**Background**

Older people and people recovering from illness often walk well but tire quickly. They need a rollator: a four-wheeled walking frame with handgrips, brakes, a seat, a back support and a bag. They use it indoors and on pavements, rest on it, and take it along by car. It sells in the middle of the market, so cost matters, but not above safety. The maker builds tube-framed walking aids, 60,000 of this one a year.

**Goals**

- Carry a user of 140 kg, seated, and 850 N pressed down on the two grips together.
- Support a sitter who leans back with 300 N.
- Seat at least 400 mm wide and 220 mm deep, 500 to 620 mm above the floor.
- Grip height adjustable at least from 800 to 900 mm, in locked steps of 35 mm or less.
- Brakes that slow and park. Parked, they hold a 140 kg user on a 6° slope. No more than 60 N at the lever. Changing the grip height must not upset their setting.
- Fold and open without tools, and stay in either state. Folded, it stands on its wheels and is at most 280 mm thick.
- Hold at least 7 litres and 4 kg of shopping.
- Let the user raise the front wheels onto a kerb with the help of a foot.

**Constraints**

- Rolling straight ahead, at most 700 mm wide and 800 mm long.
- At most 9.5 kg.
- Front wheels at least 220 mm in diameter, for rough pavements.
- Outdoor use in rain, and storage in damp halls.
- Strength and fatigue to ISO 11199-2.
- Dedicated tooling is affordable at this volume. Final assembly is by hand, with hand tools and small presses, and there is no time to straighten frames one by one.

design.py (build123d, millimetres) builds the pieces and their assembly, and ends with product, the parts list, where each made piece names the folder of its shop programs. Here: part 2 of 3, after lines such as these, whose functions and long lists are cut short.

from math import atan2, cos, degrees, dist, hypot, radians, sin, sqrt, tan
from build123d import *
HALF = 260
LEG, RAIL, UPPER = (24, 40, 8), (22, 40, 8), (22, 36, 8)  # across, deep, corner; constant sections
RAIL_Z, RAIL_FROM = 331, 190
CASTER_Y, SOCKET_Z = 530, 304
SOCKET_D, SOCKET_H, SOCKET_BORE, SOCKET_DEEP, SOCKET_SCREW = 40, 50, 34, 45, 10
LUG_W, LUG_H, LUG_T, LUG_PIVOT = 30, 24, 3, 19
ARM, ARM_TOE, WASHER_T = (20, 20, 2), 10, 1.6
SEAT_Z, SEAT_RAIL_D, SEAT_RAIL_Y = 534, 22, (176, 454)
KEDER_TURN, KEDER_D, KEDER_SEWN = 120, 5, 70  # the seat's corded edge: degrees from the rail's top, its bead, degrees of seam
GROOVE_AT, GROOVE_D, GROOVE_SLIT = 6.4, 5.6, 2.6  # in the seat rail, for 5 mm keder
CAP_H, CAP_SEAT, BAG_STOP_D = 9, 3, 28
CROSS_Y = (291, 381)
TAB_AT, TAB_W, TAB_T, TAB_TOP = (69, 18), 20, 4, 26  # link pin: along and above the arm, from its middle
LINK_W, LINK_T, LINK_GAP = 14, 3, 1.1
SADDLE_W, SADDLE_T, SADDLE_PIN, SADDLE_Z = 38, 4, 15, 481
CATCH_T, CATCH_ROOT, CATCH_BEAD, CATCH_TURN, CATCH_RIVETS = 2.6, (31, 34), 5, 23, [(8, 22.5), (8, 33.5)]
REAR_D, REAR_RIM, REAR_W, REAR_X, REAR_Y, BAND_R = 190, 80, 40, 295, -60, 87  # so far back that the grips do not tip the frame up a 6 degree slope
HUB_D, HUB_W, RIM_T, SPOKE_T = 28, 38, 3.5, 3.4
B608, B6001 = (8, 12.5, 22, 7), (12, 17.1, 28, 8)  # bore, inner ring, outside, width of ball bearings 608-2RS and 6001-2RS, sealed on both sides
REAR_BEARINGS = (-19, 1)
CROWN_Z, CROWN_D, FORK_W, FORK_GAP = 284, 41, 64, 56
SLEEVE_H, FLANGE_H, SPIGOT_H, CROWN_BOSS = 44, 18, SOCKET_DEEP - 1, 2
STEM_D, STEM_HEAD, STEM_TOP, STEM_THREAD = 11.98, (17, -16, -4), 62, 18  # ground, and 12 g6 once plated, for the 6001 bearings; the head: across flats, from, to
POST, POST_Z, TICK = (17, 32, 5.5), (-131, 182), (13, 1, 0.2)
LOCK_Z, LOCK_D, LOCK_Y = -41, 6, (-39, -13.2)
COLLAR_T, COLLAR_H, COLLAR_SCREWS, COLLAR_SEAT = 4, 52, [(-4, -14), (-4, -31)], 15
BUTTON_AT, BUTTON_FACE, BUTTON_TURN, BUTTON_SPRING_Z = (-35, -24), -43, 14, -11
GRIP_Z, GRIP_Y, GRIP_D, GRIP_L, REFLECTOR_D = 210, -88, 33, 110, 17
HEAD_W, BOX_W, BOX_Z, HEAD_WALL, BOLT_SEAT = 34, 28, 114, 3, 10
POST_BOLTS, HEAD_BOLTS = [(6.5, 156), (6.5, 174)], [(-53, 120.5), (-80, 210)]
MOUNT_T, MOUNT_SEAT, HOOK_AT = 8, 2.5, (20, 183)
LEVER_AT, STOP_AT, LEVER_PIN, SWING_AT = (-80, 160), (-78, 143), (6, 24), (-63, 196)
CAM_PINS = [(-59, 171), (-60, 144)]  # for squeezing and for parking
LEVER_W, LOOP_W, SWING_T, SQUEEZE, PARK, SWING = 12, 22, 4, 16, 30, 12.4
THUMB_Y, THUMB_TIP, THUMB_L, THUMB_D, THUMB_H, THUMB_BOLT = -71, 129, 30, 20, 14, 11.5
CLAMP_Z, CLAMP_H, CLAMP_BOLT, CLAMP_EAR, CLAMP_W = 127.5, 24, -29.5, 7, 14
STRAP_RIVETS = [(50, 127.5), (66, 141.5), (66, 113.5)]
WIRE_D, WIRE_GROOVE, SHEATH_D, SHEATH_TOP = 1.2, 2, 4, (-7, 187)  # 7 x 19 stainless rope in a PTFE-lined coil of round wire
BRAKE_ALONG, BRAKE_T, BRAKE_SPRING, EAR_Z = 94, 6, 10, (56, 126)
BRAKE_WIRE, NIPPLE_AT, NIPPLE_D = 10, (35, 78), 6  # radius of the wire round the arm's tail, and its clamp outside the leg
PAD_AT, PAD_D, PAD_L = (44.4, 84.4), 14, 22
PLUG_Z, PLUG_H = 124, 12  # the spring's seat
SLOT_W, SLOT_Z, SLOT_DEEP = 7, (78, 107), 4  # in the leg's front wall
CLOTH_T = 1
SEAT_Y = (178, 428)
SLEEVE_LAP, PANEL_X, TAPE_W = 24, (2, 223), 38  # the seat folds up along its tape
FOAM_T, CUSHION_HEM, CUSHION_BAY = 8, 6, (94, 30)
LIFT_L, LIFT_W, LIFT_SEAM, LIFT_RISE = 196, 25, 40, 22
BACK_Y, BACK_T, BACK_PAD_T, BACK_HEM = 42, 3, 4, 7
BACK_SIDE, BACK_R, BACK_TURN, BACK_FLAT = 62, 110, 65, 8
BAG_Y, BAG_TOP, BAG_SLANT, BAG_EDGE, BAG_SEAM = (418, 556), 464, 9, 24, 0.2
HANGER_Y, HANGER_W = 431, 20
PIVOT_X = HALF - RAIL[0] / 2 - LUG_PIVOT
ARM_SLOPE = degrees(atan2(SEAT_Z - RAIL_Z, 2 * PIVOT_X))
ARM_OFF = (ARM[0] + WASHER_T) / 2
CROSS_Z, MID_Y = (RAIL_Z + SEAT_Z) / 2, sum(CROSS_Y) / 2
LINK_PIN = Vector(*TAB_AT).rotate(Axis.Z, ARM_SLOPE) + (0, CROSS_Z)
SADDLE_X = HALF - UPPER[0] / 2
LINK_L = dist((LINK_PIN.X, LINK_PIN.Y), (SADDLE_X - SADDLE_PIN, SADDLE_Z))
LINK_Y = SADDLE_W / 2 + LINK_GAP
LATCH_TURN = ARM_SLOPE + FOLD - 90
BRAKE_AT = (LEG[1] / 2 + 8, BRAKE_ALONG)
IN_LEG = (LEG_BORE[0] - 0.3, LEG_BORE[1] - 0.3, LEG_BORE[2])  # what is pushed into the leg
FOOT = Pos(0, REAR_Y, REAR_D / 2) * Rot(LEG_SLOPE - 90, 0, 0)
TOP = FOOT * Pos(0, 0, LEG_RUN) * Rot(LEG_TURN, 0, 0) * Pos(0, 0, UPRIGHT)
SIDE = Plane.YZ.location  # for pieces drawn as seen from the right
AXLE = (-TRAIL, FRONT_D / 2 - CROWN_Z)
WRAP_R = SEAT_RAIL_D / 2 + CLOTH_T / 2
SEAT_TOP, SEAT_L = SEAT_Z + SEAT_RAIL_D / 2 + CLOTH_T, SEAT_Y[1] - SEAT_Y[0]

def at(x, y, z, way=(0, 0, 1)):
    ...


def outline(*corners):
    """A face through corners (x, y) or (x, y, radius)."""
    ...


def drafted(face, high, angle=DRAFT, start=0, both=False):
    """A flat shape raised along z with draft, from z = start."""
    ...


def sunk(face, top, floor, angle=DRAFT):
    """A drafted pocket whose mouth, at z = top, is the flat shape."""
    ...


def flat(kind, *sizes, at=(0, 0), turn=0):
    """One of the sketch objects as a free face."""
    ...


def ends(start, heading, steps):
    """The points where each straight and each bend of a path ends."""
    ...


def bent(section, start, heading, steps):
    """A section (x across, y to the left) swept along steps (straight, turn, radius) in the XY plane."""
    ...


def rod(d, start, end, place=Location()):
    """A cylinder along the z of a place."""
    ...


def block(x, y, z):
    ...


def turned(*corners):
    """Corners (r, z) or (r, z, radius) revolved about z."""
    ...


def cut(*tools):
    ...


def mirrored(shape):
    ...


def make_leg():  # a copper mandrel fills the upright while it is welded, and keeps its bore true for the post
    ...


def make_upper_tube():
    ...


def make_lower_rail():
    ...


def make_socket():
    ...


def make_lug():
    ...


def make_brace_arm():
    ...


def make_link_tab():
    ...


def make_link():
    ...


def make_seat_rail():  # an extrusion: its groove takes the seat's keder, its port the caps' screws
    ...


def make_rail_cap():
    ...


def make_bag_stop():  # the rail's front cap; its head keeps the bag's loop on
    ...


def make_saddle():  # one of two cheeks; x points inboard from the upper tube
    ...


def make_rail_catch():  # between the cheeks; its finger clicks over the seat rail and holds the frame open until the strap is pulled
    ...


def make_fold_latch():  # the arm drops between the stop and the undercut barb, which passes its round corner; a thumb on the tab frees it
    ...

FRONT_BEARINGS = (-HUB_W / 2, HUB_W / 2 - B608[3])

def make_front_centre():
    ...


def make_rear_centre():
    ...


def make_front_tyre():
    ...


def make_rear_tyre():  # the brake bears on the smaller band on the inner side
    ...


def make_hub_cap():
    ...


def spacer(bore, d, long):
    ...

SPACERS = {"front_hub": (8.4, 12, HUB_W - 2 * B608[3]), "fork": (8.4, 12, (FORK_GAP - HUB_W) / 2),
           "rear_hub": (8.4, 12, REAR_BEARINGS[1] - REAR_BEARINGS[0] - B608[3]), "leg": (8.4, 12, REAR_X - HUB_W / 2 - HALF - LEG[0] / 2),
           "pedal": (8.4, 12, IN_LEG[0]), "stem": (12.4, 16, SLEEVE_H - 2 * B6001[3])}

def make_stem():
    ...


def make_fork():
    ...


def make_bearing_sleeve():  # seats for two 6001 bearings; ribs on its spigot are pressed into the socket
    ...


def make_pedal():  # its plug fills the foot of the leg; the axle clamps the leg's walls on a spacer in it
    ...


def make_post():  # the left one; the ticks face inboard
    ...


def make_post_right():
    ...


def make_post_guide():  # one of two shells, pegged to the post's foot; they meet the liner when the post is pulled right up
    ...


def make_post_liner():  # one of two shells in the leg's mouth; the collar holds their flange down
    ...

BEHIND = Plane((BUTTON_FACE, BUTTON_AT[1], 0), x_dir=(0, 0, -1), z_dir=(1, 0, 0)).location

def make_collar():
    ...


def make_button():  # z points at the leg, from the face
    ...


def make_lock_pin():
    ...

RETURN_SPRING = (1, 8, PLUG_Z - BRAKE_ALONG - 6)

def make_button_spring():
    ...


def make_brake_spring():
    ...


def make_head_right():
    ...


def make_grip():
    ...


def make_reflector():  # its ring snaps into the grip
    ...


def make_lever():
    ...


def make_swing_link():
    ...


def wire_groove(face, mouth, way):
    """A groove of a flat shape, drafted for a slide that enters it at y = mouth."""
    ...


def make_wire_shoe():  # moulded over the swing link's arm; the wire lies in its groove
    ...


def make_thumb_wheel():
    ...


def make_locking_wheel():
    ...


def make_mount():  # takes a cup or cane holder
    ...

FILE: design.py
def clamp_rooms():
    """The slit bore for the post, and the slot for the backstrap."""
    with BuildSketch() as bore:
        RectangleRounded(POST[1] + 0.56, POST[0] + 0.56, POST[2] + 0.28)
        Rectangle(45, 3, align=(Align.MAX, Align.CENTER))
    return (at(0, CLAMP_Z - CLAMP_H / 2 - 0.5, 0, (0, 1, 0)) * Rot(0, 0, 90) * drafted(bore.sketch, CLAMP_H + 1, 0.55),
            at(80, CLAMP_Z, 0, (-1, 0, 0)) * drafted(flat(Rectangle, BACK_T + BACK_PAD_T + 0.76, 70), 81 - BACK_Y, 0.55))


def make_strap_clamp():
    def flared(*corners):  # forward, half the height, radius
        return outline(*[(y, CLAMP_Z - h, r) for y, h, r in corners], *[(y, CLAMP_Z + h, r) for y, h, r in corners[::-1]])

    with BuildPart() as clamp:
        add(drafted(flat(Rectangle, POST[1] + 7, CLAMP_H, at=(0, CLAMP_Z)), POST[0] / 2 + 3.5, 0.6, both=True))
        fillet(clamp.edges().filter_by(Axis.Y).filter_by(lambda e: abs(e.center().Z) > 1), 8)
        add(drafted(outline((-14, CLAMP_Z - 11), (-14, CLAMP_Z + 11), (CLAMP_BOLT - 9, CLAMP_Z + 11, 8), (CLAMP_BOLT - 9, CLAMP_Z - 11, 8)), CLAMP_EAR, both=True))
        add(drafted(flared((16, 11.5, 0), (28, 11.5, 6), (35, 27, 4), (78, 27, 4)), CLAMP_W / 2, both=True))
        cut(*mirrored(sunk(flared((19.8, 8.1, 1), (30.2, 8.1, 6), (36.8, 23, 0.5), (38.2, 23, 0.5)), CLAMP_W / 2, 1.7)))
        cut(*mirrored(sunk(flat(RegularPolygon, 4.8, 6, at=(CLAMP_BOLT, CLAMP_Z)), CLAMP_EAR, CLAMP_EAR - 2)))
        cut(*clamp_rooms(), rod(5.3, -CLAMP_EAR, CLAMP_EAR, Pos(CLAMP_BOLT, CLAMP_Z)), *[rod(4.1, -CLAMP_W, CLAMP_W, Pos(*spot)) for spot in STRAP_RIVETS])
    return clamp.part


# ---------------------------------------------------------------- brake
BRAKE_OUTLINE = [(-12, 101.5, 3), (-12, 83.9, 12), (27, 77, 10), (35, 70.5, 6), (54, 79, 8), (51, 94, 10), (32, 104, 15), (BRAKE_SPRING + 5.5, 101.5),
                 (BRAKE_SPRING + 4.3, 100), (BRAKE_SPRING - 4.3, 100), (BRAKE_SPRING - 5.5, 101.5)]  # the notch seats the spring
BRAKE_HOLES = [(BRAKE_AT, 5.2), (PAD_AT, 5.2), (NIPPLE_AT, NIPPLE_D + 0.2)]


def make_brake_ear():
    (x, z), face = BRAKE_AT, LEG[1] / 2
    half = [(face, EAR_Z[0]), (face + 4, EAR_Z[0] + 2, 2), (face + 5.5, z - 8, 4), (x + 8, z - 8, 7)]
    with BuildPart() as ear:
        extrude(outline(*half, (x + 8, z + 8, 7), (face + 5.5, z + 8, 4), (face + 4, EAR_Z[1] - 2, 2), (face, EAR_Z[1])), TAB_T, dir=(0, 0, 1))
        cut(rod(5.2, 0, TAB_T, Pos(*BRAKE_AT)))
    return ear.part


def brake_groove():  # it leads the wire round the arm's tail and out of the leg to its clamp
    r, (x, z) = BRAKE_WIRE - WIRE_D / 2, NIPPLE_AT
    return wire_groove(outline((-14, 103), (-0.3 - r, 103), (-r, BRAKE_ALONG - 7.9, r), (x + 3, z + 0.2), (x + 9, z - 4), (x + 9, 65), (-14, 65)), 65, 1)


def brake_casting():
    with BuildPart() as casting:
        add(drafted(outline(*BRAKE_OUTLINE), BRAKE_T / 2, 2, both=True))
        cut(brake_groove())
    return casting.part


def make_brake_arm():
    with BuildPart() as arm:
        add(brake_casting())
        cut(*[rod(d, -BRAKE_T, BRAKE_T, Pos(*spot)) for spot, d in BRAKE_HOLES])
    return arm.part


PLUG_PILOT = at(0, LEG[1] / 2 - 14, PLUG_H / 2, (0, 1, 0))


def make_spring_seat():  # a plug in the leg, with a peg for the spring and a socket for the sheath
    with BuildSketch() as room:
        RectangleRounded(IN_LEG[0] - 4, IN_LEG[1] - 4, IN_LEG[2] - 2)
        add([flat(RectangleRounded, 9, 15, 4, at=(0, -BRAKE_WIRE - 3)), flat(Rectangle, 7, 20, at=(0, 14))], mode=Mode.SUBTRACT)
    with BuildPart() as seat:
        add(drafted(flat(RectangleRounded, *IN_LEG), PLUG_H, 0.6))
        add(sunk(flat(Circle, 2.7, at=(0, BRAKE_SPRING)), 0, -14))
        cut(sunk(room.sketch, PLUG_H, 3), rod(WIRE_GROOVE, 0, PLUG_H, Pos(0, -BRAKE_WIRE)), sunk(flat(Circle, SHEATH_D / 2 + 0.4, at=(0, -BRAKE_WIRE)), PLUG_H, 4))
        cut(PLUG_PILOT * drafted(flat(Circle, 1.4), 14, -0.6))
    return seat.part


def make_brake_pad():
    with BuildPart() as pad:
        add(rod(PAD_D, 0, PAD_L))
        cut(rod(5.2, 0, PAD_L), Pos(0, 0, PAD_L) * countersunk(5, PAD_L))
    return pad.part


# ---------------------------------------------------------------- seat, backstrap and bag
SLEEVE_PATH = [(SLEEVE_LAP, 8 - KEDER_TURN, WRAP_R), (0.5, 0, 0)]


def make_sleeve():  # over the seat rail; the seat is sewn to its lap, and the keder to its other edge
    return bent(flat(Rectangle, SEAT_L, CLOTH_T), (-SLEEVE_LAP, WRAP_R), 0, SLEEVE_PATH)


def keder():  # its bead is drawn against the groove's lips and runs from cap to cap
    inside, lip = WRAP_R + CLOTH_T / 2, GROOVE_SLIT / 2
    bead = GROOVE_AT + sqrt((GROOVE_D / 2) ** 2 - lip ** 2) - sqrt((KEDER_D / 2) ** 2 - lip ** 2)
    with BuildPart() as part:
        with BuildSketch(Plane.XZ):
            Circle(inside + CLOTH_T)
            Circle(inside, mode=Mode.SUBTRACT)
            add(outline((CLOTH_T / 2, 0), (CLOTH_T / 2, 40), tuple(Vector(0, 40).rotate(Axis.Z, KEDER_SEWN))[:2]), mode=Mode.INTERSECT)
            add(outline((-CLOTH_T / 2, bead), (CLOTH_T / 2, bead), (CLOTH_T / 2, inside + 0.5), (-CLOTH_T / 2, inside + 0.5)))
        extrude(amount=SEAT_L / 2, both=True)
        add(rod(KEDER_D, *[y - sum(SEAT_Y) / 2 for y in SEAT_RAIL_Y], at(0, 0, bead, (0, 1, 0))))
    return part.part


def make_seat_panel():  # stiff laminated cloth, one under each cushion
    with BuildPart() as panel:
        with BuildSketch():
            with Locations((sum(PANEL_X) / 2, 0)):
                RectangleRounded(PANEL_X[1] - PANEL_X[0], SEAT_L, 1)
        extrude(amount=CLOTH_T)
    return panel.part


def make_fold_tape():
    with BuildPart() as tape:
        Box(TAPE_W, SEAT_L, CLOTH_T, align=(Align.CENTER, Align.CENTER, Align.MIN))
    return tape.part


def pad_outline(inset):
    """A cushion from above, with a bay for the lift strap."""
    inset += CUSHION_HEM
    x, end, y, r = PANEL_X[0] + inset, PANEL_X[1] - inset, SEAT_L / 2 - inset, 22 - inset
    deep, wide = CUSHION_BAY[0] + inset, CUSHION_BAY[1] / 2 + inset
    return outline((x, -y, r), (end, -y, r), (end, y, r), (x, y, r), (x, wide, r), (deep, wide, 12 + inset), (deep, -wide, 12 + inset), (x, -wide, r))


def pillow(inset):
    """A cushion on its hem, less inset all over."""
    hem = CLOTH_T - inset
    with BuildPart() as part:
        add(drafted(pad_outline(inset), FOAM_T, 3, hem))
        fillet(part.edges().group_by(Axis.Z)[-1], 5 - inset)
        add(block(PANEL_X, (-SEAT_L / 2, SEAT_L / 2), (-CLOTH_T, hem)))
        fillet(part.faces().filter_by(Plane.XY).sort_by(Axis.Z)[1].inner_wires()[0].edges(), 1.5 + inset)
    return part.part


def make_cushion():  # sheet foam; the cover rounds its edges
    with BuildPart() as cushion:
        extrude(pad_outline(3.5), FOAM_T, dir=(0, 0, 1))
    return cushion.part


def make_cushion_cover():  # its hem is sewn to the seat panel
    with BuildPart() as cover:
        add(pillow(0))
        cut(pillow(CLOTH_T))
    return cover.part


def lift_path():
    ramp, r, rise = 25, 20, radians(LIFT_RISE)
    top = LIFT_L - 2 * (LIFT_SEAM + ramp * cos(rise) + 2 * r * sin(rise))
    return [(LIFT_SEAM, LIFT_RISE, r), (ramp, -LIFT_RISE, r), (top, -LIFT_RISE, r), (ramp, LIFT_RISE, r), (LIFT_SEAM, 0, 0)]


def make_lift_strap():
    return bent(flat(Rectangle, LIFT_W, CLOTH_T), (-LIFT_L / 2, CLOTH_T / 2), 0, lift_path())


def back_path(shift):
    """The backstrap seen from above, from the right clamp round to the left; shift moves it toward the sitter."""
    crown = (HALF - BACK_R * (1 - cos(radians(BACK_TURN))) - BACK_FLAT * sin(radians(BACK_TURN))) / cos(radians(BACK_TURN))
    return [(BACK_SIDE, BACK_TURN, BACK_R - shift), (BACK_FLAT, 180 - 2 * BACK_TURN, crown - shift), (BACK_FLAT, BACK_TURN, BACK_R - shift), (BACK_SIDE, 0, 0)]


def path_length(steps):
    return sum(straight + radians(abs(turn)) * radius for straight, turn, radius in steps)


BACK_SHIFT, BACK_PAD_SHIFT = -BACK_PAD_T / 2, BACK_T / 2


def back_flat(shift, inset):
    """The pattern of one layer, with its window; x runs along the strap from its middle."""
    end = path_length(back_path(shift)) / 2 + inset
    half = [(122, 206, 60), (168, 180, 70), (270, 164, 200), (end, 158, 12), (end, 97, 12), (275, 97, 50), (160, -6, 70)]
    window = [(100, 44, 45), (172, 128, 22), (110, 146, 150)]
    with BuildSketch() as sketch:
        add(outline(*half, *[(-x, y, r) for x, y, r in half[::-1]]))
        add(outline(*window, *[(-x, y, r) for x, y, r in window[::-1]]), mode=Mode.SUBTRACT)
        if inset:
            offset(amount=-inset)
    return sketch.face()


def back_layer(shift, thick, inset):
    """The pattern wrapped round the strap's curve, with the rivets' holes."""
    steps = back_path(shift)
    longer = [(BACK_SIDE + 5, *steps[0][1:]), *steps[1:-1], (BACK_SIDE + 5, 0, 0)]
    band = bent(flat(Rectangle, 500, thick), (HALF - shift, BACK_Y - 5), 90, longer)

    def wrapped(point, out):
        left, place = path_length(steps) / 2 - point.X, Location((HALF - shift, BACK_Y, point.Y), 90)
        for straight, turn, radius in steps:
            run = min(left, straight) if turn else left
            swing = min(degrees((left - run) / radius), turn) if turn else 0
            place *= Pos(run, radius) * Rot(0, 0, swing) * Pos(0, -radius)
            left -= run + radians(swing) * radius
        return (place * Pos(0, out)).position

    for wire in back_flat(shift, inset).wires():
        rims = [Wire([Edge.make_spline([wrapped(edge @ (k / 16), out) for k in range(17)], parameters=list(range(17))) for edge in wire.order_edges()]) for out in (-thick, thick)]
        band = next(s for s in band.split(Shell.make_loft(rims, ruled=True), Keep.ALL) if s.is_inside(wrapped(Vector(0, 180), 0)))
    with BuildPart() as layer:
        add(band)
        cut(*[rod(4.2, -CLAMP_W, CLAMP_W, at(x, y, z, (1, 0, 0))) for x in (-HALF, HALF) for y, z in STRAP_RIVETS])
    return layer.part


def make_backstrap():
    return back_layer(BACK_SHIFT, BACK_T, 0)


def make_back_pad():
    return back_layer(BACK_PAD_SHIFT, BACK_PAD_T, BACK_HEM)


def bag_path(inset):
    """The bag seen from behind, clockwise from the middle of its top; its side lines up with the inside of the seat rail."""
    slant, corner = radians(BAG_SLANT), 26
    top = PIVOT_X - (SEAT_Z - BAG_TOP + corner) * tan(slant) - (WRAP_R + CLOTH_T + corner) / cos(slant)
    half = [(top, -90 - BAG_SLANT, corner - inset), (88, -69 + BAG_SLANT, 55 - inset), (8, -21, 160 - inset)]
    return half, ends((0, BAG_TOP - inset), 0, half)[-1].X

def bag_outline(inset):
    half, bottom = bag_path(inset)
    points = [Vector(0, BAG_TOP - inset), *ends((0, BAG_TOP - inset), 0, half)]
    with BuildSketch() as sketch:
        with BuildLine():
            for k in (0, 3, 6):
                Line(points[k], points[k + 1])
                ThreePointArc(*points[k + 1:k + 4])
            Line(points[-1], (0, points[-1].Y))
            mirror(about=Plane.YZ)
        make_face()
    return sketch.face()


BAG_L = BAG_Y[1] - BAG_Y[0] - BAG_EDGE - 4
ZIP_L, ZIP_W, ZIP_SLOT = 280, 26, 10
POCKET_W, POCKET_H, POCKET_Z, POCKET_ZIP = 310, 70, 355, 12


def make_bag_gusset():
    with BuildPart() as gusset:
        with BuildSketch():
            add(bag_outline(-CLOTH_T / 2))
            add(bag_outline(CLOTH_T / 2), mode=Mode.SUBTRACT)
        extrude(amount=BAG_L / 2, both=True)
        cut(block((-ZIP_L / 2, ZIP_L / 2), (BAG_TOP - 2, BAG_TOP + 2), (-ZIP_SLOT / 2, ZIP_SLOT / 2)))
        cut(block((-BAG_SEAM / 2, BAG_SEAM / 2), (0, BAG_TOP - 2), (-BAG_L, BAG_L)))
    return gusset.part


def bag_form(grow):
    with BuildPart() as form:
        extrude(bag_outline(1.5 * CLOTH_T - grow), BAG_EDGE - CLOTH_T + grow, dir=(0, 0, 1))
        fillet(form.edges().group_by(Axis.Z)[-1], 12 + grow)
    return form.part


def make_bag_panel():
    with BuildPart() as panel:
        add(bag_form(CLOTH_T))
        cut(bag_form(0))
    return panel.part


def make_bag_pocket():
    with BuildPart() as pocket:
        with BuildSketch():
            RectangleRounded(POCKET_W, POCKET_H, 16)
            with Locations((0, POCKET_ZIP)):
                Rectangle(ZIP_L, ZIP_SLOT, mode=Mode.SUBTRACT)
        extrude(amount=CLOTH_T)
    return pocket.part


def hanger_path():
    """Up from the bag's side, round the seat rail and back onto itself, where it is sewn."""
    back, knee = 30, 10
    close = (WRAP_R * (1 + cos(radians(back))) - knee * (1 - cos(radians(back))) - CLOTH_T - 0.04) / sin(radians(back))
    return [(140, -180 - back, WRAP_R), (close, back, knee), (1.5 * HANGER_W, 0, 0)]


def make_bag_hanger():
    return bent(flat(Rectangle, HANGER_W, CLOTH_T), (-WRAP_R, -hanger_path()[0][0]), 90, hanger_path())


# ---------------------------------------------------------------- bought parts
NUTS = {4: (7, 3.2), 5: (8, 4.7), 6: (10, 5.2), 8: (13, 6.8), 12: (18, 10.8)}  # ISO 4032: across flats, height


def nut(d, collar=0):
    with BuildPart() as part:
        with BuildSketch():
            RegularPolygon(NUTS[d][0] / 2, 6, major_radius=False)
        extrude(amount=NUTS[d][1])
        if collar:
            add(rod(0.85 * NUTS[d][0], 0, NUTS[d][1] + collar))
        cut(rod(d, 0, 20))
    return part.part


def screw(d, long, head, high):
    return turned((0, -long), (d / 2, -long), (d / 2, 0), (head / 2, 0), (head / 2, high, 0.7 * high), (0, high))


def countersunk(d, long):  # ISO 10642
    return turned((0, -long), (d / 2, -long), (d / 2, -0.62 * d), (1.12 * d, 0), (0, 0))


def hex_bolt(d, long):
    with BuildPart() as part:
        with BuildSketch():
            RegularPolygon(NUTS[d][0] / 2, 6, major_radius=False)
        extrude(amount=0.7 * d)
        add(rod(d, -long, 0))
    return part.part


def cable_adjuster():
    return hex_bolt(5, THUMB_L) - rod(WIRE_GROOVE, -THUMB_L, 5)


def screw_nipple():
    return rod(NIPPLE_D, -BRAKE_T / 2, BRAKE_T / 2 + 3) - rod(1.6, -NIPPLE_D, NIPPLE_D, at(0, 0, 0, (1, 0, 0)))


def rivet(d, grip):
    return turned((0, 0.6 * d), (0.875 * d, 0), (d / 2, 0), (d / 2, -grip), (0.875 * d, -grip), (0, -grip - 0.6 * d))


def zip_fastener():
    with BuildPart() as part:
        add(block((-ZIP_L / 2 - 8, ZIP_L / 2 + 8), (-ZIP_W / 2, ZIP_W / 2), (0, 0.6)))
        add(block((-ZIP_L / 2, ZIP_L / 2), (-3, 3), (0, 2)))
        add(block((-ZIP_L / 2, -ZIP_L / 2 + 14), (-5, 5), (0, 4.5)))
        add(drafted(flat(SlotOverall, 30, 8, at=(-ZIP_L / 2 + 7, -11), turn=90), 1.5, start=4.5))
    return part.part


if __name__ == "__main__":
    SIDES = (-1, 1)
    X, Y, Z = (1, 0, 0), (0, 1, 0), (0, 0, 1)
    frames = [Pos(s * HALF, 0, 0) for s in SIDES]
    feet, tops = [f * FOOT for f in frames], [f * TOP for f in frames]
    heads, brakes = [t * SIDE for t in tops], [f * SIDE for f in feet]
    outward = [Rot(180 * (s < 0), 0, 0) for s in SIDES]
    casters = [f * Pos(0, CASTER_Y, CROWN_Z) for f in frames]
    sockets = [f * Pos(0, CASTER_Y, SOCKET_Z) * Rot(0, 0, 180 * (s > 0)) for f, s in zip(frames, SIDES)]
    fronts = [c * SIDE * Pos(*AXLE) * Rot(0, 0, turn) for c, turn in zip(casters, (85, 20))]
    rears = [at(s * REAR_X, REAR_Y, REAR_D / 2, (s, 0, 0)) * Rot(0, 0, turn) for s, turn in zip(SIDES, (0, 25))]
    # Each brace is pivoted on the frame of side s and carries the other side's seat rail
    arms = [Pos(0, y - s * ARM_OFF, CROSS_Z) * Rot(0, 0, 180 * (s > 0)) * Rot(90, 0, ARM_SLOPE) for s in SIDES for y in CROSS_Y]
    pivots = [at(s * PIVOT_X, y - s * ARM_OFF, RAIL_Z, (0, -1, 0)) for s in SIDES for y in CROSS_Y]
    crosses = [at(0, y, CROSS_Z, (0, s, 0)) for y, s in zip(CROSS_Y, SIDES)]
    seat_rails = [Pos(-s * PIVOT_X, 0, SEAT_Z) for s in SIDES]
    grooves = [r * Rot(0, -s * KEDER_TURN, 0) for r, s in zip(seat_rails, SIDES)]
    rail_ends = [at(0, SEAT_RAIL_Y[0], 0, (0, -1, 0)), at(0, SEAT_RAIL_Y[1], 0, Y)]
    halves = [Pos(0, MID_Y) * Rot(0, 0, 180 * (s < 0)) for s in SIDES]
    link_slope = degrees(atan2(SADDLE_Z - LINK_PIN.Y, SADDLE_X - SADDLE_PIN - LINK_PIN.X))
    link_ends = [h * at(x, -LINK_Y, z, (0, -1, 0)) for h in halves for x, z in ((SADDLE_X - SADDLE_PIN, SADDLE_Z), (LINK_PIN.X, LINK_PIN.Y))]
    saddles = [h * Plane((SADDLE_X, y, SADDLE_Z), x_dir=(-1, 0, 0), z_dir=Y).location for h in halves for y in (-SADDLE_W / 2, SADDLE_W / 2 - SADDLE_T)]
    catches = [s * Pos(0, 0, SADDLE_W / 2) for s in saddles[::2]]
    latch = Pos(SADDLE_PIN - SADDLE_X, MID_Y - SADDLE_W / 2, SADDLE_Z) * Rot(0, -LATCH_TURN, 0)
    bag = Pos(0, sum(BAG_Y) / 2, 0) * Rot(90, 0, 0)
    pocket = Pos(0, BAG_Y[0], POCKET_Z) * Rot(90, 0, 0)
    seat_middle = Pos(0, sum(SEAT_Y) / 2, SEAT_TOP)
    seat_halves = [seat_middle * Rot(0, 0, 180 * (s < 0)) for s in SIDES]
    grips = [t * Pos(0, GRIP_Y - GRIP_L, GRIP_Z) * Rot(0, 180 * (s > 0), 0) for t, s in zip(tops, SIDES)]
    thumbs = [t * Pos(0, THUMB_Y, 0) for t in tops]
    clamp_bolts = [h * Pos(CLAMP_BOLT, CLAMP_Z) * o for h, o in zip(heads, outward)]
    wheel_seats = [w * Pos(0, 0, z) for wheels, seats in ((fronts, FRONT_BEARINGS), (rears, REAR_BEARINGS)) for w in wheels for z in seats]
    swivel_seats = [c * Pos(0, 0, CROWN_BOSS + z) for c in casters for z in (0, SLEEVE_H - B6001[3])]
    flip = Rot(180, 0, 0)

    def copies(piece, places, *moves):
        for move in moves:
            places = [p * m for p in places for m in (move if isinstance(move, list) else [move])]
        return [p * piece for p in places]

    def up(z):
        return Pos(0, 0, z)

    def spots(points, z=0):
        return [Pos(*p, z) for p in points]

    def bearing(sizes, outer):
        bore, inner, outside, wide = sizes
        return spacer(inner + 0.5, outside, wide) if outer else spacer(bore, inner, wide)

    def pin(d, long):
        return rod(d, 0, long)

    post_bolts = [h * Pos(*p) * o for h, o in zip(heads, outward) for p in POST_BOLTS]
    head_bolts = [h * Pos(*p) * o for h, o in zip(heads, outward) for p in HEAD_BOLTS]
    pads, brake_pivots, nipples = ([b * Pos(*p) * o for b, o in zip(brakes, outward)] for p in (PAD_AT, BRAKE_AT, NIPPLE_AT))
    both_sides = [Location(), Rot(0, 180, 0)]
    link_bolts = [e * m for e, m in zip(link_ends, [up(LINK_T + 0.1), flip * up(0.1)] * 2)]
    link_nuts = [e * m for e, m in zip(link_ends, [flip * up(LINK_GAP + SADDLE_T), up(LINK_T + LINK_GAP + TAB_T)] * 2)]
    head_half = make_head_right()
    assembly = Compound(children=[
        *copies(make_leg(), frames),  # Leg
        *copies(make_upper_tube(), frames),  # Upper tube
        *copies(make_lower_rail(), frames),  # Lower rail
        *copies(make_socket(), sockets),  # Socket
        *copies(make_lug(), [Pos(s * (PIVOT_X + LUG_PIVOT), y - s * ARM_OFF, RAIL_Z) * Rot(0, 0, 180 * (s > 0)) for s in SIDES for y in CROSS_Y]),  # Lug
        *copies(make_brace_arm(), arms),  # Brace arm
        *copies(make_seat_rail(), grooves),  # Seat rail
        *copies(make_link_tab(), [arms[0], arms[3]], Pos(TAB_AT[0], 0, -ARM[0] / 2)),  # Link tab
        *copies(make_rail_cap(), seat_rails, rail_ends[0]),  # Rail cap
        *copies(make_bag_stop(), seat_rails, rail_ends[1]),  # Bag stop
        *copies(screw(4.2, 19, 8, 3.5), seat_rails, rail_ends, up(CAP_SEAT)),  # Cap screw
        *copies(screw(6, 40, 10.5, 3.3), pivots, up(LUG_W / 2)),  # Pivot bolt
        *copies(nut(6, 1.8), pivots, flip * up(LUG_W / 2)),  # Pivot nut
        *copies(spacer(6.4, 12, WASHER_T), pivots, [up(ARM[0] / 2 + 0.2), flip * up(ARM[0] / 2 + 0.2)]),  # Pivot washer
        *copies(screw(6, 50, 10.5, 3.3), crosses, up(ARM[0] + WASHER_T / 2)),  # Cross bolt
        *copies(nut(6, 1.8), crosses, flip * up(ARM[0] + WASHER_T / 2 + 0.1)),  # Cross nut
        *copies(spacer(6.4, 12, WASHER_T), crosses, up(-WASHER_T / 2)),  # Cross washer
        *copies(make_saddle(), saddles),  # Saddle
        *copies(make_rail_catch(), catches),  # Rail catch
        *copies(rivet(4, SADDLE_W), catches, spots(CATCH_RIVETS, SADDLE_W / 2)),  # Catch rivet
        *copies(make_link(), halves, Pos(LINK_PIN.X, -LINK_Y, LINK_PIN.Y) * Rot(90, 0, link_slope) * Pos(LINK_L / 2, 0)),  # Link
        *copies(screw(5, 16, 9.5, 2.75), link_bolts + [latch * at(0, -4, 0, (0, -1, 0))]),  # Link bolt
        *copies(nut(5, 1.5), link_nuts + [latch * at(0, SADDLE_T, 0, Y)]),  # Link nut
        *copies(spacer(5.3, 10, 1), [e * up(z) for e, z in zip(link_ends, (-LINK_GAP, LINK_T + 0.1) * 2)]),  # Link washer
        latch * make_fold_latch(),  # Fold latch-1
        *copies(make_fork(), casters, SIDE),  # Fork
        *copies(make_stem(), casters, Rot(0, 0, 90)),  # Stem
        *copies(nut(12, 3.6), casters, up(CROWN_BOSS + SLEEVE_H)),  # Stem nut
        *copies(spacer(*SPACERS["stem"]), casters, up(CROWN_BOSS + B6001[3])),  # Stem spacer
        *copies(bearing(B6001, False), swivel_seats),  # Swivel bearing inner
        *copies(bearing(B6001, True), swivel_seats),  # Swivel bearing outer
        *copies(make_bearing_sleeve(), sockets, up(-FLANGE_H)),  # Bearing sleeve
        *copies(screw(5, 10, 9.5, 2.75), sockets, at(SOCKET_D / 2, 0, SOCKET_SCREW, X)),  # Socket screw
        *copies(make_front_centre(), fronts),  # Front centre
        *copies(make_front_tyre(), fronts),  # Front tyre
        *copies(make_rear_centre(), rears),  # Rear centre
        *copies(make_rear_tyre(), rears),  # Rear tyre
        *copies(bearing(B608, False), wheel_seats),  # Wheel bearing inner
        *copies(bearing(B608, True), wheel_seats),  # Wheel bearing outer
        *copies(spacer(*SPACERS["front_hub"]), fronts, up(FRONT_BEARINGS[0] + B608[3])),  # Front hub spacer
        *copies(spacer(*SPACERS["fork"]), fronts, [up(HUB_W / 2), flip * up(HUB_W / 2)]),  # Fork spacer
        *copies(spacer(*SPACERS["rear_hub"]), rears, up(REAR_BEARINGS[0] + B608[3])),  # Rear hub spacer
        *copies(spacer(*SPACERS["leg"]), rears, flip * up(HUB_W / 2)),  # Leg spacer
        *copies(spacer(*SPACERS["pedal"]), frames, Pos(0, REAR_Y, REAR_D / 2) * SIDE * up(-IN_LEG[0] / 2)),  # Pedal spacer
        *copies(screw(8, 75, 14, 4.4), fronts, up(FORK_W / 2)),  # Front axle
        *copies(screw(8, 65, 14, 4.4), rears, flip * up(REAR_X - HALF + LEG[0] / 2)),  # Rear axle
        *copies(nut(8, 2.4), [w * flip * up(FORK_W / 2) for w in fronts] + [w * up(REAR_BEARINGS[1] + B608[3]) for w in rears]),  # Axle nut
        *copies(make_hub_cap(), rears, up(HUB_W / 2)),  # Hub cap
        *copies(make_pedal(), frames, Pos(0, REAR_Y, REAR_D / 2) * SIDE),  # Pedal
        tops[0] * make_post(),  # Post-1
        tops[1] * make_post_right(),  # Post right-1
        *copies(make_post_guide(), heads, both_sides),  # Post guide
        *copies(make_post_liner(), heads, both_sides),  # Post liner
        *copies(make_collar(), heads),  # Collar
        *copies(screw(4, 6, 7.6, 2.2), heads, spots(COLLAR_SCREWS, COLLAR_SEAT)),  # Collar screw
        *copies(make_button(), heads, BEHIND),  # Button
        *copies(pin(3, 20), heads, spots([BUTTON_AT], -10)),  # Button pin
        *copies(make_button_spring(), heads, BEHIND * Pos(0, BUTTON_SPRING_Z - BUTTON_AT[1], 2.2)),  # Button spring
        *copies(make_lock_pin(), heads, BEHIND * Pos(0, LOCK_Z - BUTTON_AT[1], LOCK_Y[0] - BUTTON_FACE)),  # Lock pin
        *copies(pin(2.5, 12), heads, Pos(BUTTON_AT[0], LOCK_Z, -6)),  # Draw pin
        *copies(head_half, heads),  # Head right
        *copies(head_half.mirror(Plane.XY), heads),  # Head left
        *copies(make_mount(), [h * Pos((Vector(POST_BOLTS[0]) + POST_BOLTS[1]) / 2) * o for h, o in zip(heads, outward)], up(HEAD_W / 2)),  # Mount
        *copies(screw(4, 35, 7, 4), post_bolts, up(HEAD_W / 2 + MOUNT_SEAT)),  # Post bolt
        *copies(screw(4, 25, 7, 4), head_bolts, up(BOLT_SEAT)),  # Head bolt
        *copies(nut(4, 1.8), post_bolts[:2] + head_bolts[:2] + post_bolts[2:] + head_bolts[2:], flip * up(BOLT_SEAT)),  # Head nut
        *copies(pin(*LEVER_PIN), heads, spots([LEVER_AT, STOP_AT], -LEVER_PIN[1] / 2)),  # Lever pin
        *copies(pin(5, 20), heads, spots([SWING_AT], -10)),  # Swing pin
        *copies(make_grip(), grips),  # Grip
        *copies(make_reflector(), grips, Rot(90, 0, 0)),  # Reflector
        *copies(make_lever(), heads),  # Lever
        *copies(pin(4, LEVER_W), heads, spots(CAM_PINS, -LEVER_W / 2)),  # Cam pin
        *copies(make_swing_link(), heads, up(-SWING_T / 2)),  # Swing link
        *copies(make_wire_shoe(), heads),  # Wire shoe
        *copies(make_thumb_wheel(), [t * up(THUMB_TIP - THUMB_L - THUMB_BOLT) for t in thumbs] + [c * up(CLAMP_EAR + THUMB_H) * flip for c in clamp_bolts]),  # Thumb wheel
        *copies(cable_adjuster(), thumbs, up(THUMB_TIP - THUMB_L) * flip),  # Thumb screw
        *copies(make_locking_wheel(), thumbs, up(BOX_Z - 7)),  # Locking wheel
        *copies(nut(5), thumbs, [up(BOX_Z + 2.7), up(BOX_Z - NUTS[5][1])]),  # Thumb nut
        *copies(make_strap_clamp(), heads),  # Strap clamp
        *copies(hex_bolt(5, 20), clamp_bolts, up(CLAMP_EAR + THUMB_H - THUMB_BOLT)),  # Clamp screw
        *copies(nut(5), clamp_bolts, flip * up(CLAMP_EAR - 2)),  # Clamp nut
        *copies(rivet(4, CLAMP_W), heads, spots(STRAP_RIVETS, CLAMP_W / 2)),  # Strap rivet
        *copies(make_brake_ear(), brakes, [up(SLOT_W / 2), up(-SLOT_W / 2 - TAB_T)]),  # Brake ear
        *copies(screw(5, 25, 9.5, 2.75), brake_pivots, up(SLOT_W / 2 + TAB_T)),  # Brake bolt
        *copies(nut(5, 1.5), brake_pivots, flip * up(SLOT_W / 2 + TAB_T)),  # Brake nut
        *copies(make_brake_arm(), brakes),  # Brake arm
        *copies(screw_nipple(), nipples, flip),  # Wire clamp
        *copies(make_spring_seat(), feet, up(PLUG_Z)),  # Spring seat
        *copies(screw(3.5, 13, 6.6, 2.9), feet, at(0, LEG[1] / 2, PLUG_Z + PLUG_H / 2, Y)),  # Plug screw
        *copies(make_brake_spring(), feet, Pos(0, BRAKE_SPRING, PLUG_Z - RETURN_SPRING[2])),  # Brake spring
        *copies(make_brake_pad(), pads, up(BRAKE_T / 2)),  # Brake pad
        *copies(countersunk(5, 35), pads, up(BRAKE_T / 2 + PAD_L)),  # Pad screw
        *copies(nut(5, 1.5), pads, flip * up(BRAKE_T / 2)),  # Pad nut
        seat_halves[1] * Pos(PIVOT_X, 0, SEAT_Z - SEAT_TOP) * Rot(90, 0, 0) * make_sleeve(),  # Sleeve right-1
        seat_halves[0] * Pos(PIVOT_X, 0, SEAT_Z - SEAT_TOP) * Rot(90, 0, 0) * make_sleeve(),  # Sleeve left-1
        grooves[0] * Pos(0, sum(SEAT_Y) / 2) * keder(),  # Keder right-1
        grooves[1] * Pos(0, sum(SEAT_Y) / 2) * keder().mirror(Plane.YZ),  # Keder left-1
        *copies(make_seat_panel(), seat_halves),  # Seat panel
        *copies(make_cushion(), seat_halves, up(CLOTH_T)),  # Cushion
        *copies(make_cushion_cover(), seat_halves, up(CLOTH_T)),  # Cushion cover
        seat_middle * up(-CLOTH_T) * make_fold_tape(),  # Fold tape-1

        seat_middle * up(2 * CLOTH_T) * Rot(90, 0, 0) * make_lift_strap(),  # Lift strap-1
        TOP * make_backstrap(),  # Backstrap-1

        TOP * make_back_pad(),  # Back pad-1
        bag * make_bag_gusset(),  # Bag gusset-1
        *copies(make_bag_panel(), [bag, bag * Rot(0, 180, 0)], up(BAG_L / 2 - 10)),  # Bag panel
        pocket * make_bag_pocket(),  # Bag pocket-1
        *copies(zip_fastener(), [pocket * Pos(0, POCKET_ZIP, CLOTH_T), Pos(0, sum(BAG_Y) / 2, BAG_TOP + CLOTH_T / 2)]),  # Zip
        *copies(make_bag_hanger(), [Pos(0, HANGER_Y + HANGER_W / 2, SEAT_Z) * Rot(0, 0, 180 * (s < 0)) * Pos(PIVOT_X, 0) * Rot(90, 0, -BAG_SLANT) for s in SIDES]),  # Bag hanger
    ])

    ALU, NYLON = "aluminium 6061-T6", "PA6-GF30"
    BLACK, DARK, GREY, CLOTH = "#0e0e10 paint", "#343438 plastic", "#9a9ca2 plastic", "#3c3b40 fabric"
    made = {
        (ALU, BLACK): ["Leg", "Upper tube", "Lower rail", "Socket", "Lug", "Saddle", "Brace arm", "Seat rail", "Link tab", "Brake ear", "Post", "Post right"],
        (ALU, "aluminium"): ["Brake pad"],
        ("aluminium A380", BLACK): ["Brake arm"],
        (NYLON, DARK): ["Fork", "Bearing sleeve", "Pedal", "Collar", "Head right", "Head left", "Mount", "Strap clamp", "Spring seat", "Locking wheel", "Rail cap", "Bag stop"],
        (NYLON, GREY): ["Lever", "Button", "Thumb wheel"],
        ("PA6", DARK): ["Wire shoe"],
        ("PP-GF30", "#d6d7da plastic"): ["Front centre", "Rear centre"],
        ("rubber", "#2c2c30 rubber"): ["Front tyre", "Rear tyre"],  # solid polyurethane
        ("foam", CLOTH): ["Cushion"],
        ("acetal (POM)", DARK): ["Post guide", "Post liner", "Fold latch", "Rail catch"],
        ("rubber EPDM", "#38383c rubber"): ["Grip", "Hub cap"],
        ("acrylic", "#c0202a plastic"): ["Reflector"],
        ("steel DC01", BLACK): ["Link"],
        ("sintered steel", "blackened steel"): ["Swing link"],
        ("bolt steel 23MnB4", "zinc steel"): ["Stem"],
        ("steel C45", "zinc steel"): ["Lock pin"],
        ("mild steel S235", "zinc steel"): ["Stem spacer", "Front hub spacer", "Fork spacer", "Rear hub spacer", "Leg spacer", "Pedal spacer"],
        ("stainless steel 304", "stainless steel"): ["Button spring", "Brake spring"],
        ("fabric", CLOTH): ["Seat panel", "Fold tape", "Sleeve left", "Sleeve right", "Cushion cover", "Backstrap", "Back pad",
                            "Bag gusset", "Bag panel", "Bag pocket", "Bag hanger"],
        ("fabric", "#a4a4aa fabric"): ["Lift strap"]}
    bought = {
        "Pivot bolt": "ISO7380 M6x40", "Pivot nut": "ISO7040 M6", "Pivot washer": "NYLON M6", "Cross bolt": "ISO7380 M6x50", "Cross nut": "ISO7040 M6",
        "Cross washer": "NYLON M6", "Link bolt": "ISO7380 M5x16", "Link nut": "ISO7040 M5", "Link washer": "NYLON M5", "Cap screw": "TAPPING 4.2x19",
        "Stem nut": "ISO7040 M12", "Swivel bearing inner": "BEARING 6001", "Swivel bearing outer": "BEARING 6001",
        "Wheel bearing inner": "BEARING 608", "Wheel bearing outer": "BEARING 608", "Front axle": "ISO7380 M8x75", "Rear axle": "ISO7380 M8x65",
        "Axle nut": "ISO7040 M8", "Draw pin": "ISO2338 2.5x12", "Swing pin": "ISO2338 5x20", "Post bolt": "ISO4762 M4x35", "Head bolt": "ISO4762 M4x25",
        "Head nut": "ISO10511 M4", "Thumb nut": "ISO4032 M5", "Clamp screw": "ISO4017 M5x20", "Clamp nut": "ISO4032 M5",
        "Brake bolt": "ISO7380 M5x25", "Brake nut": "ISO7040 M5", "Plug screw": "TAPPING 3.5x13", "Pad screw": "ISO10642 M5x35", "Pad nut": "ISO7040 M5",
        "Strap rivet": f"RIVET 4x{CLAMP_W}", "Catch rivet": f"RIVET 4x{SADDLE_W}"}  # semi-tubular
    pieces = {name: {"folder": name.lower().replace(" ", "_"), "material": material, "finish": finish} for (material, finish), names in made.items() for name in names}
    pieces["Sleeve left"]["folder"] = pieces["Sleeve right"]["folder"] = "sleeve"
    pieces |= {name: {"bought": size} for name, size in bought.items()}
    for name in ("Front axle", "Rear axle", "Head bolt", "Head nut", "Clamp nut"):
        pieces[name]["finish"] = "zinc steel"
    pieces |= {name: {"bought": size, "material": material, "finish": "blackened steel", "grams": grams} for name, size, material, grams in (
        ("Button pin", "ISO 8745 half-length grooved pin 3 x 20", "free-cutting steel 11SMnPb30", 1),
        ("Cam pin", "ISO 8748 coiled spring pin 4 x 12", "spring steel", 1),  # 0.3 over its hole when free
        ("Lever pin", "ISO 8734 hardened dowel pin 6 x 24", "bearing steel 100Cr6", 5))}
    pieces |= {name: {"bought": f"thread-cutting screw M{d} x {long}, button head", "material": "bolt steel 23MnB4", "finish": "blackened steel", "grams": grams,
                      "threads": [{"male": True, "d": d, "pitch": -pitch, "from": [0, 0, 0], "to": [0, 0, -long]}]}
               for name, d, pitch, long, grams in (("Collar screw", 4, 0.7, 6, 1), ("Socket screw", 5, 0.8, 10, 2))}  # each threads both plastic and aluminium, and is loaded in shear
    pieces["Thumb screw"] = {"bought": f"hollow cable adjuster M5 x {THUMB_L}, hexagon head", "material": "free-cutting steel 11SMnPb30", "finish": "zinc steel", "grams": 4,
                             "threads": [{"male": True, "d": 5, "pitch": 0.8, "from": [0, 0, 0], "to": [0, 0, -THUMB_L]}]}
    pieces["Wire clamp"] = {"bought": f"screw nipple {NIPPLE_D} x 9 for wire to 1.5", "material": "brass C360", "finish": "nickel", "grams": 2}
    pieces["Keder left"] = pieces["Keder right"] = {"bought": f"keder tape with a {KEDER_D} mm cord", "finish": CLOTH, "material": "fabric", "grams": 10}
    pieces["Zip"] = {"bought": "nylon zip no. 5, 280 long", "finish": "#202024 plastic", "material": "fabric", "grams": 8}
    pieces["Stem"]["threads"] = [{"male": True, "d": 12, "pitch": 1.75, "from": [0, 0, STEM_TOP], "to": [0, 0, STEM_TOP - STEM_THREAD]}]

    def point(place, *xyz):
        return [round(v, 3) for v in (place * Pos(*xyz)).position]

    def way(place, *xyz):
        return [round(v, 5) for v in (place * Pos(*xyz)).position - place.position]

    def put(names, source=None, travel=60, **more):
        return {"put": [names] if isinstance(names, str) else names, **({"from": source, "travel": travel} if source else {}), **more}

    def group(name, steps, source=None, travel=60):
        return [{"group": name, "steps": steps}, put("@" + name, source, travel)]

    def hinge(name, on, place, axis, **more):
        return {"name": name, "type": "hinge", "on": on, "moves": name, "at": point(place, 0, 0, 0), "axis": axis, **more}

    def back(vector):
        return [-v for v in vector]

    RISE, AHEAD, SHIN, TOE = way(TOP, *Z), way(TOP, *Y), way(FOOT, *Z), way(FOOT, *Y)
    PAD_SWING = (SHEATH_TOP[0] + THUMB_Y - 2 * SWING_AT[0]) / (BRAKE_AT[0] + BRAKE_WIRE)  # the shoe lifts one run of the wire and lets the other down
    LOCK_DRAW = (BUTTON_AT[1] - LOCK_Z) * tan(radians(BUTTON_TURN))
    bodies = {"left frame": [], "right frame": []}
    joins, joints, stops, loops, couples, followers, limbs, springs, cables, sides = ([] for _ in range(10))
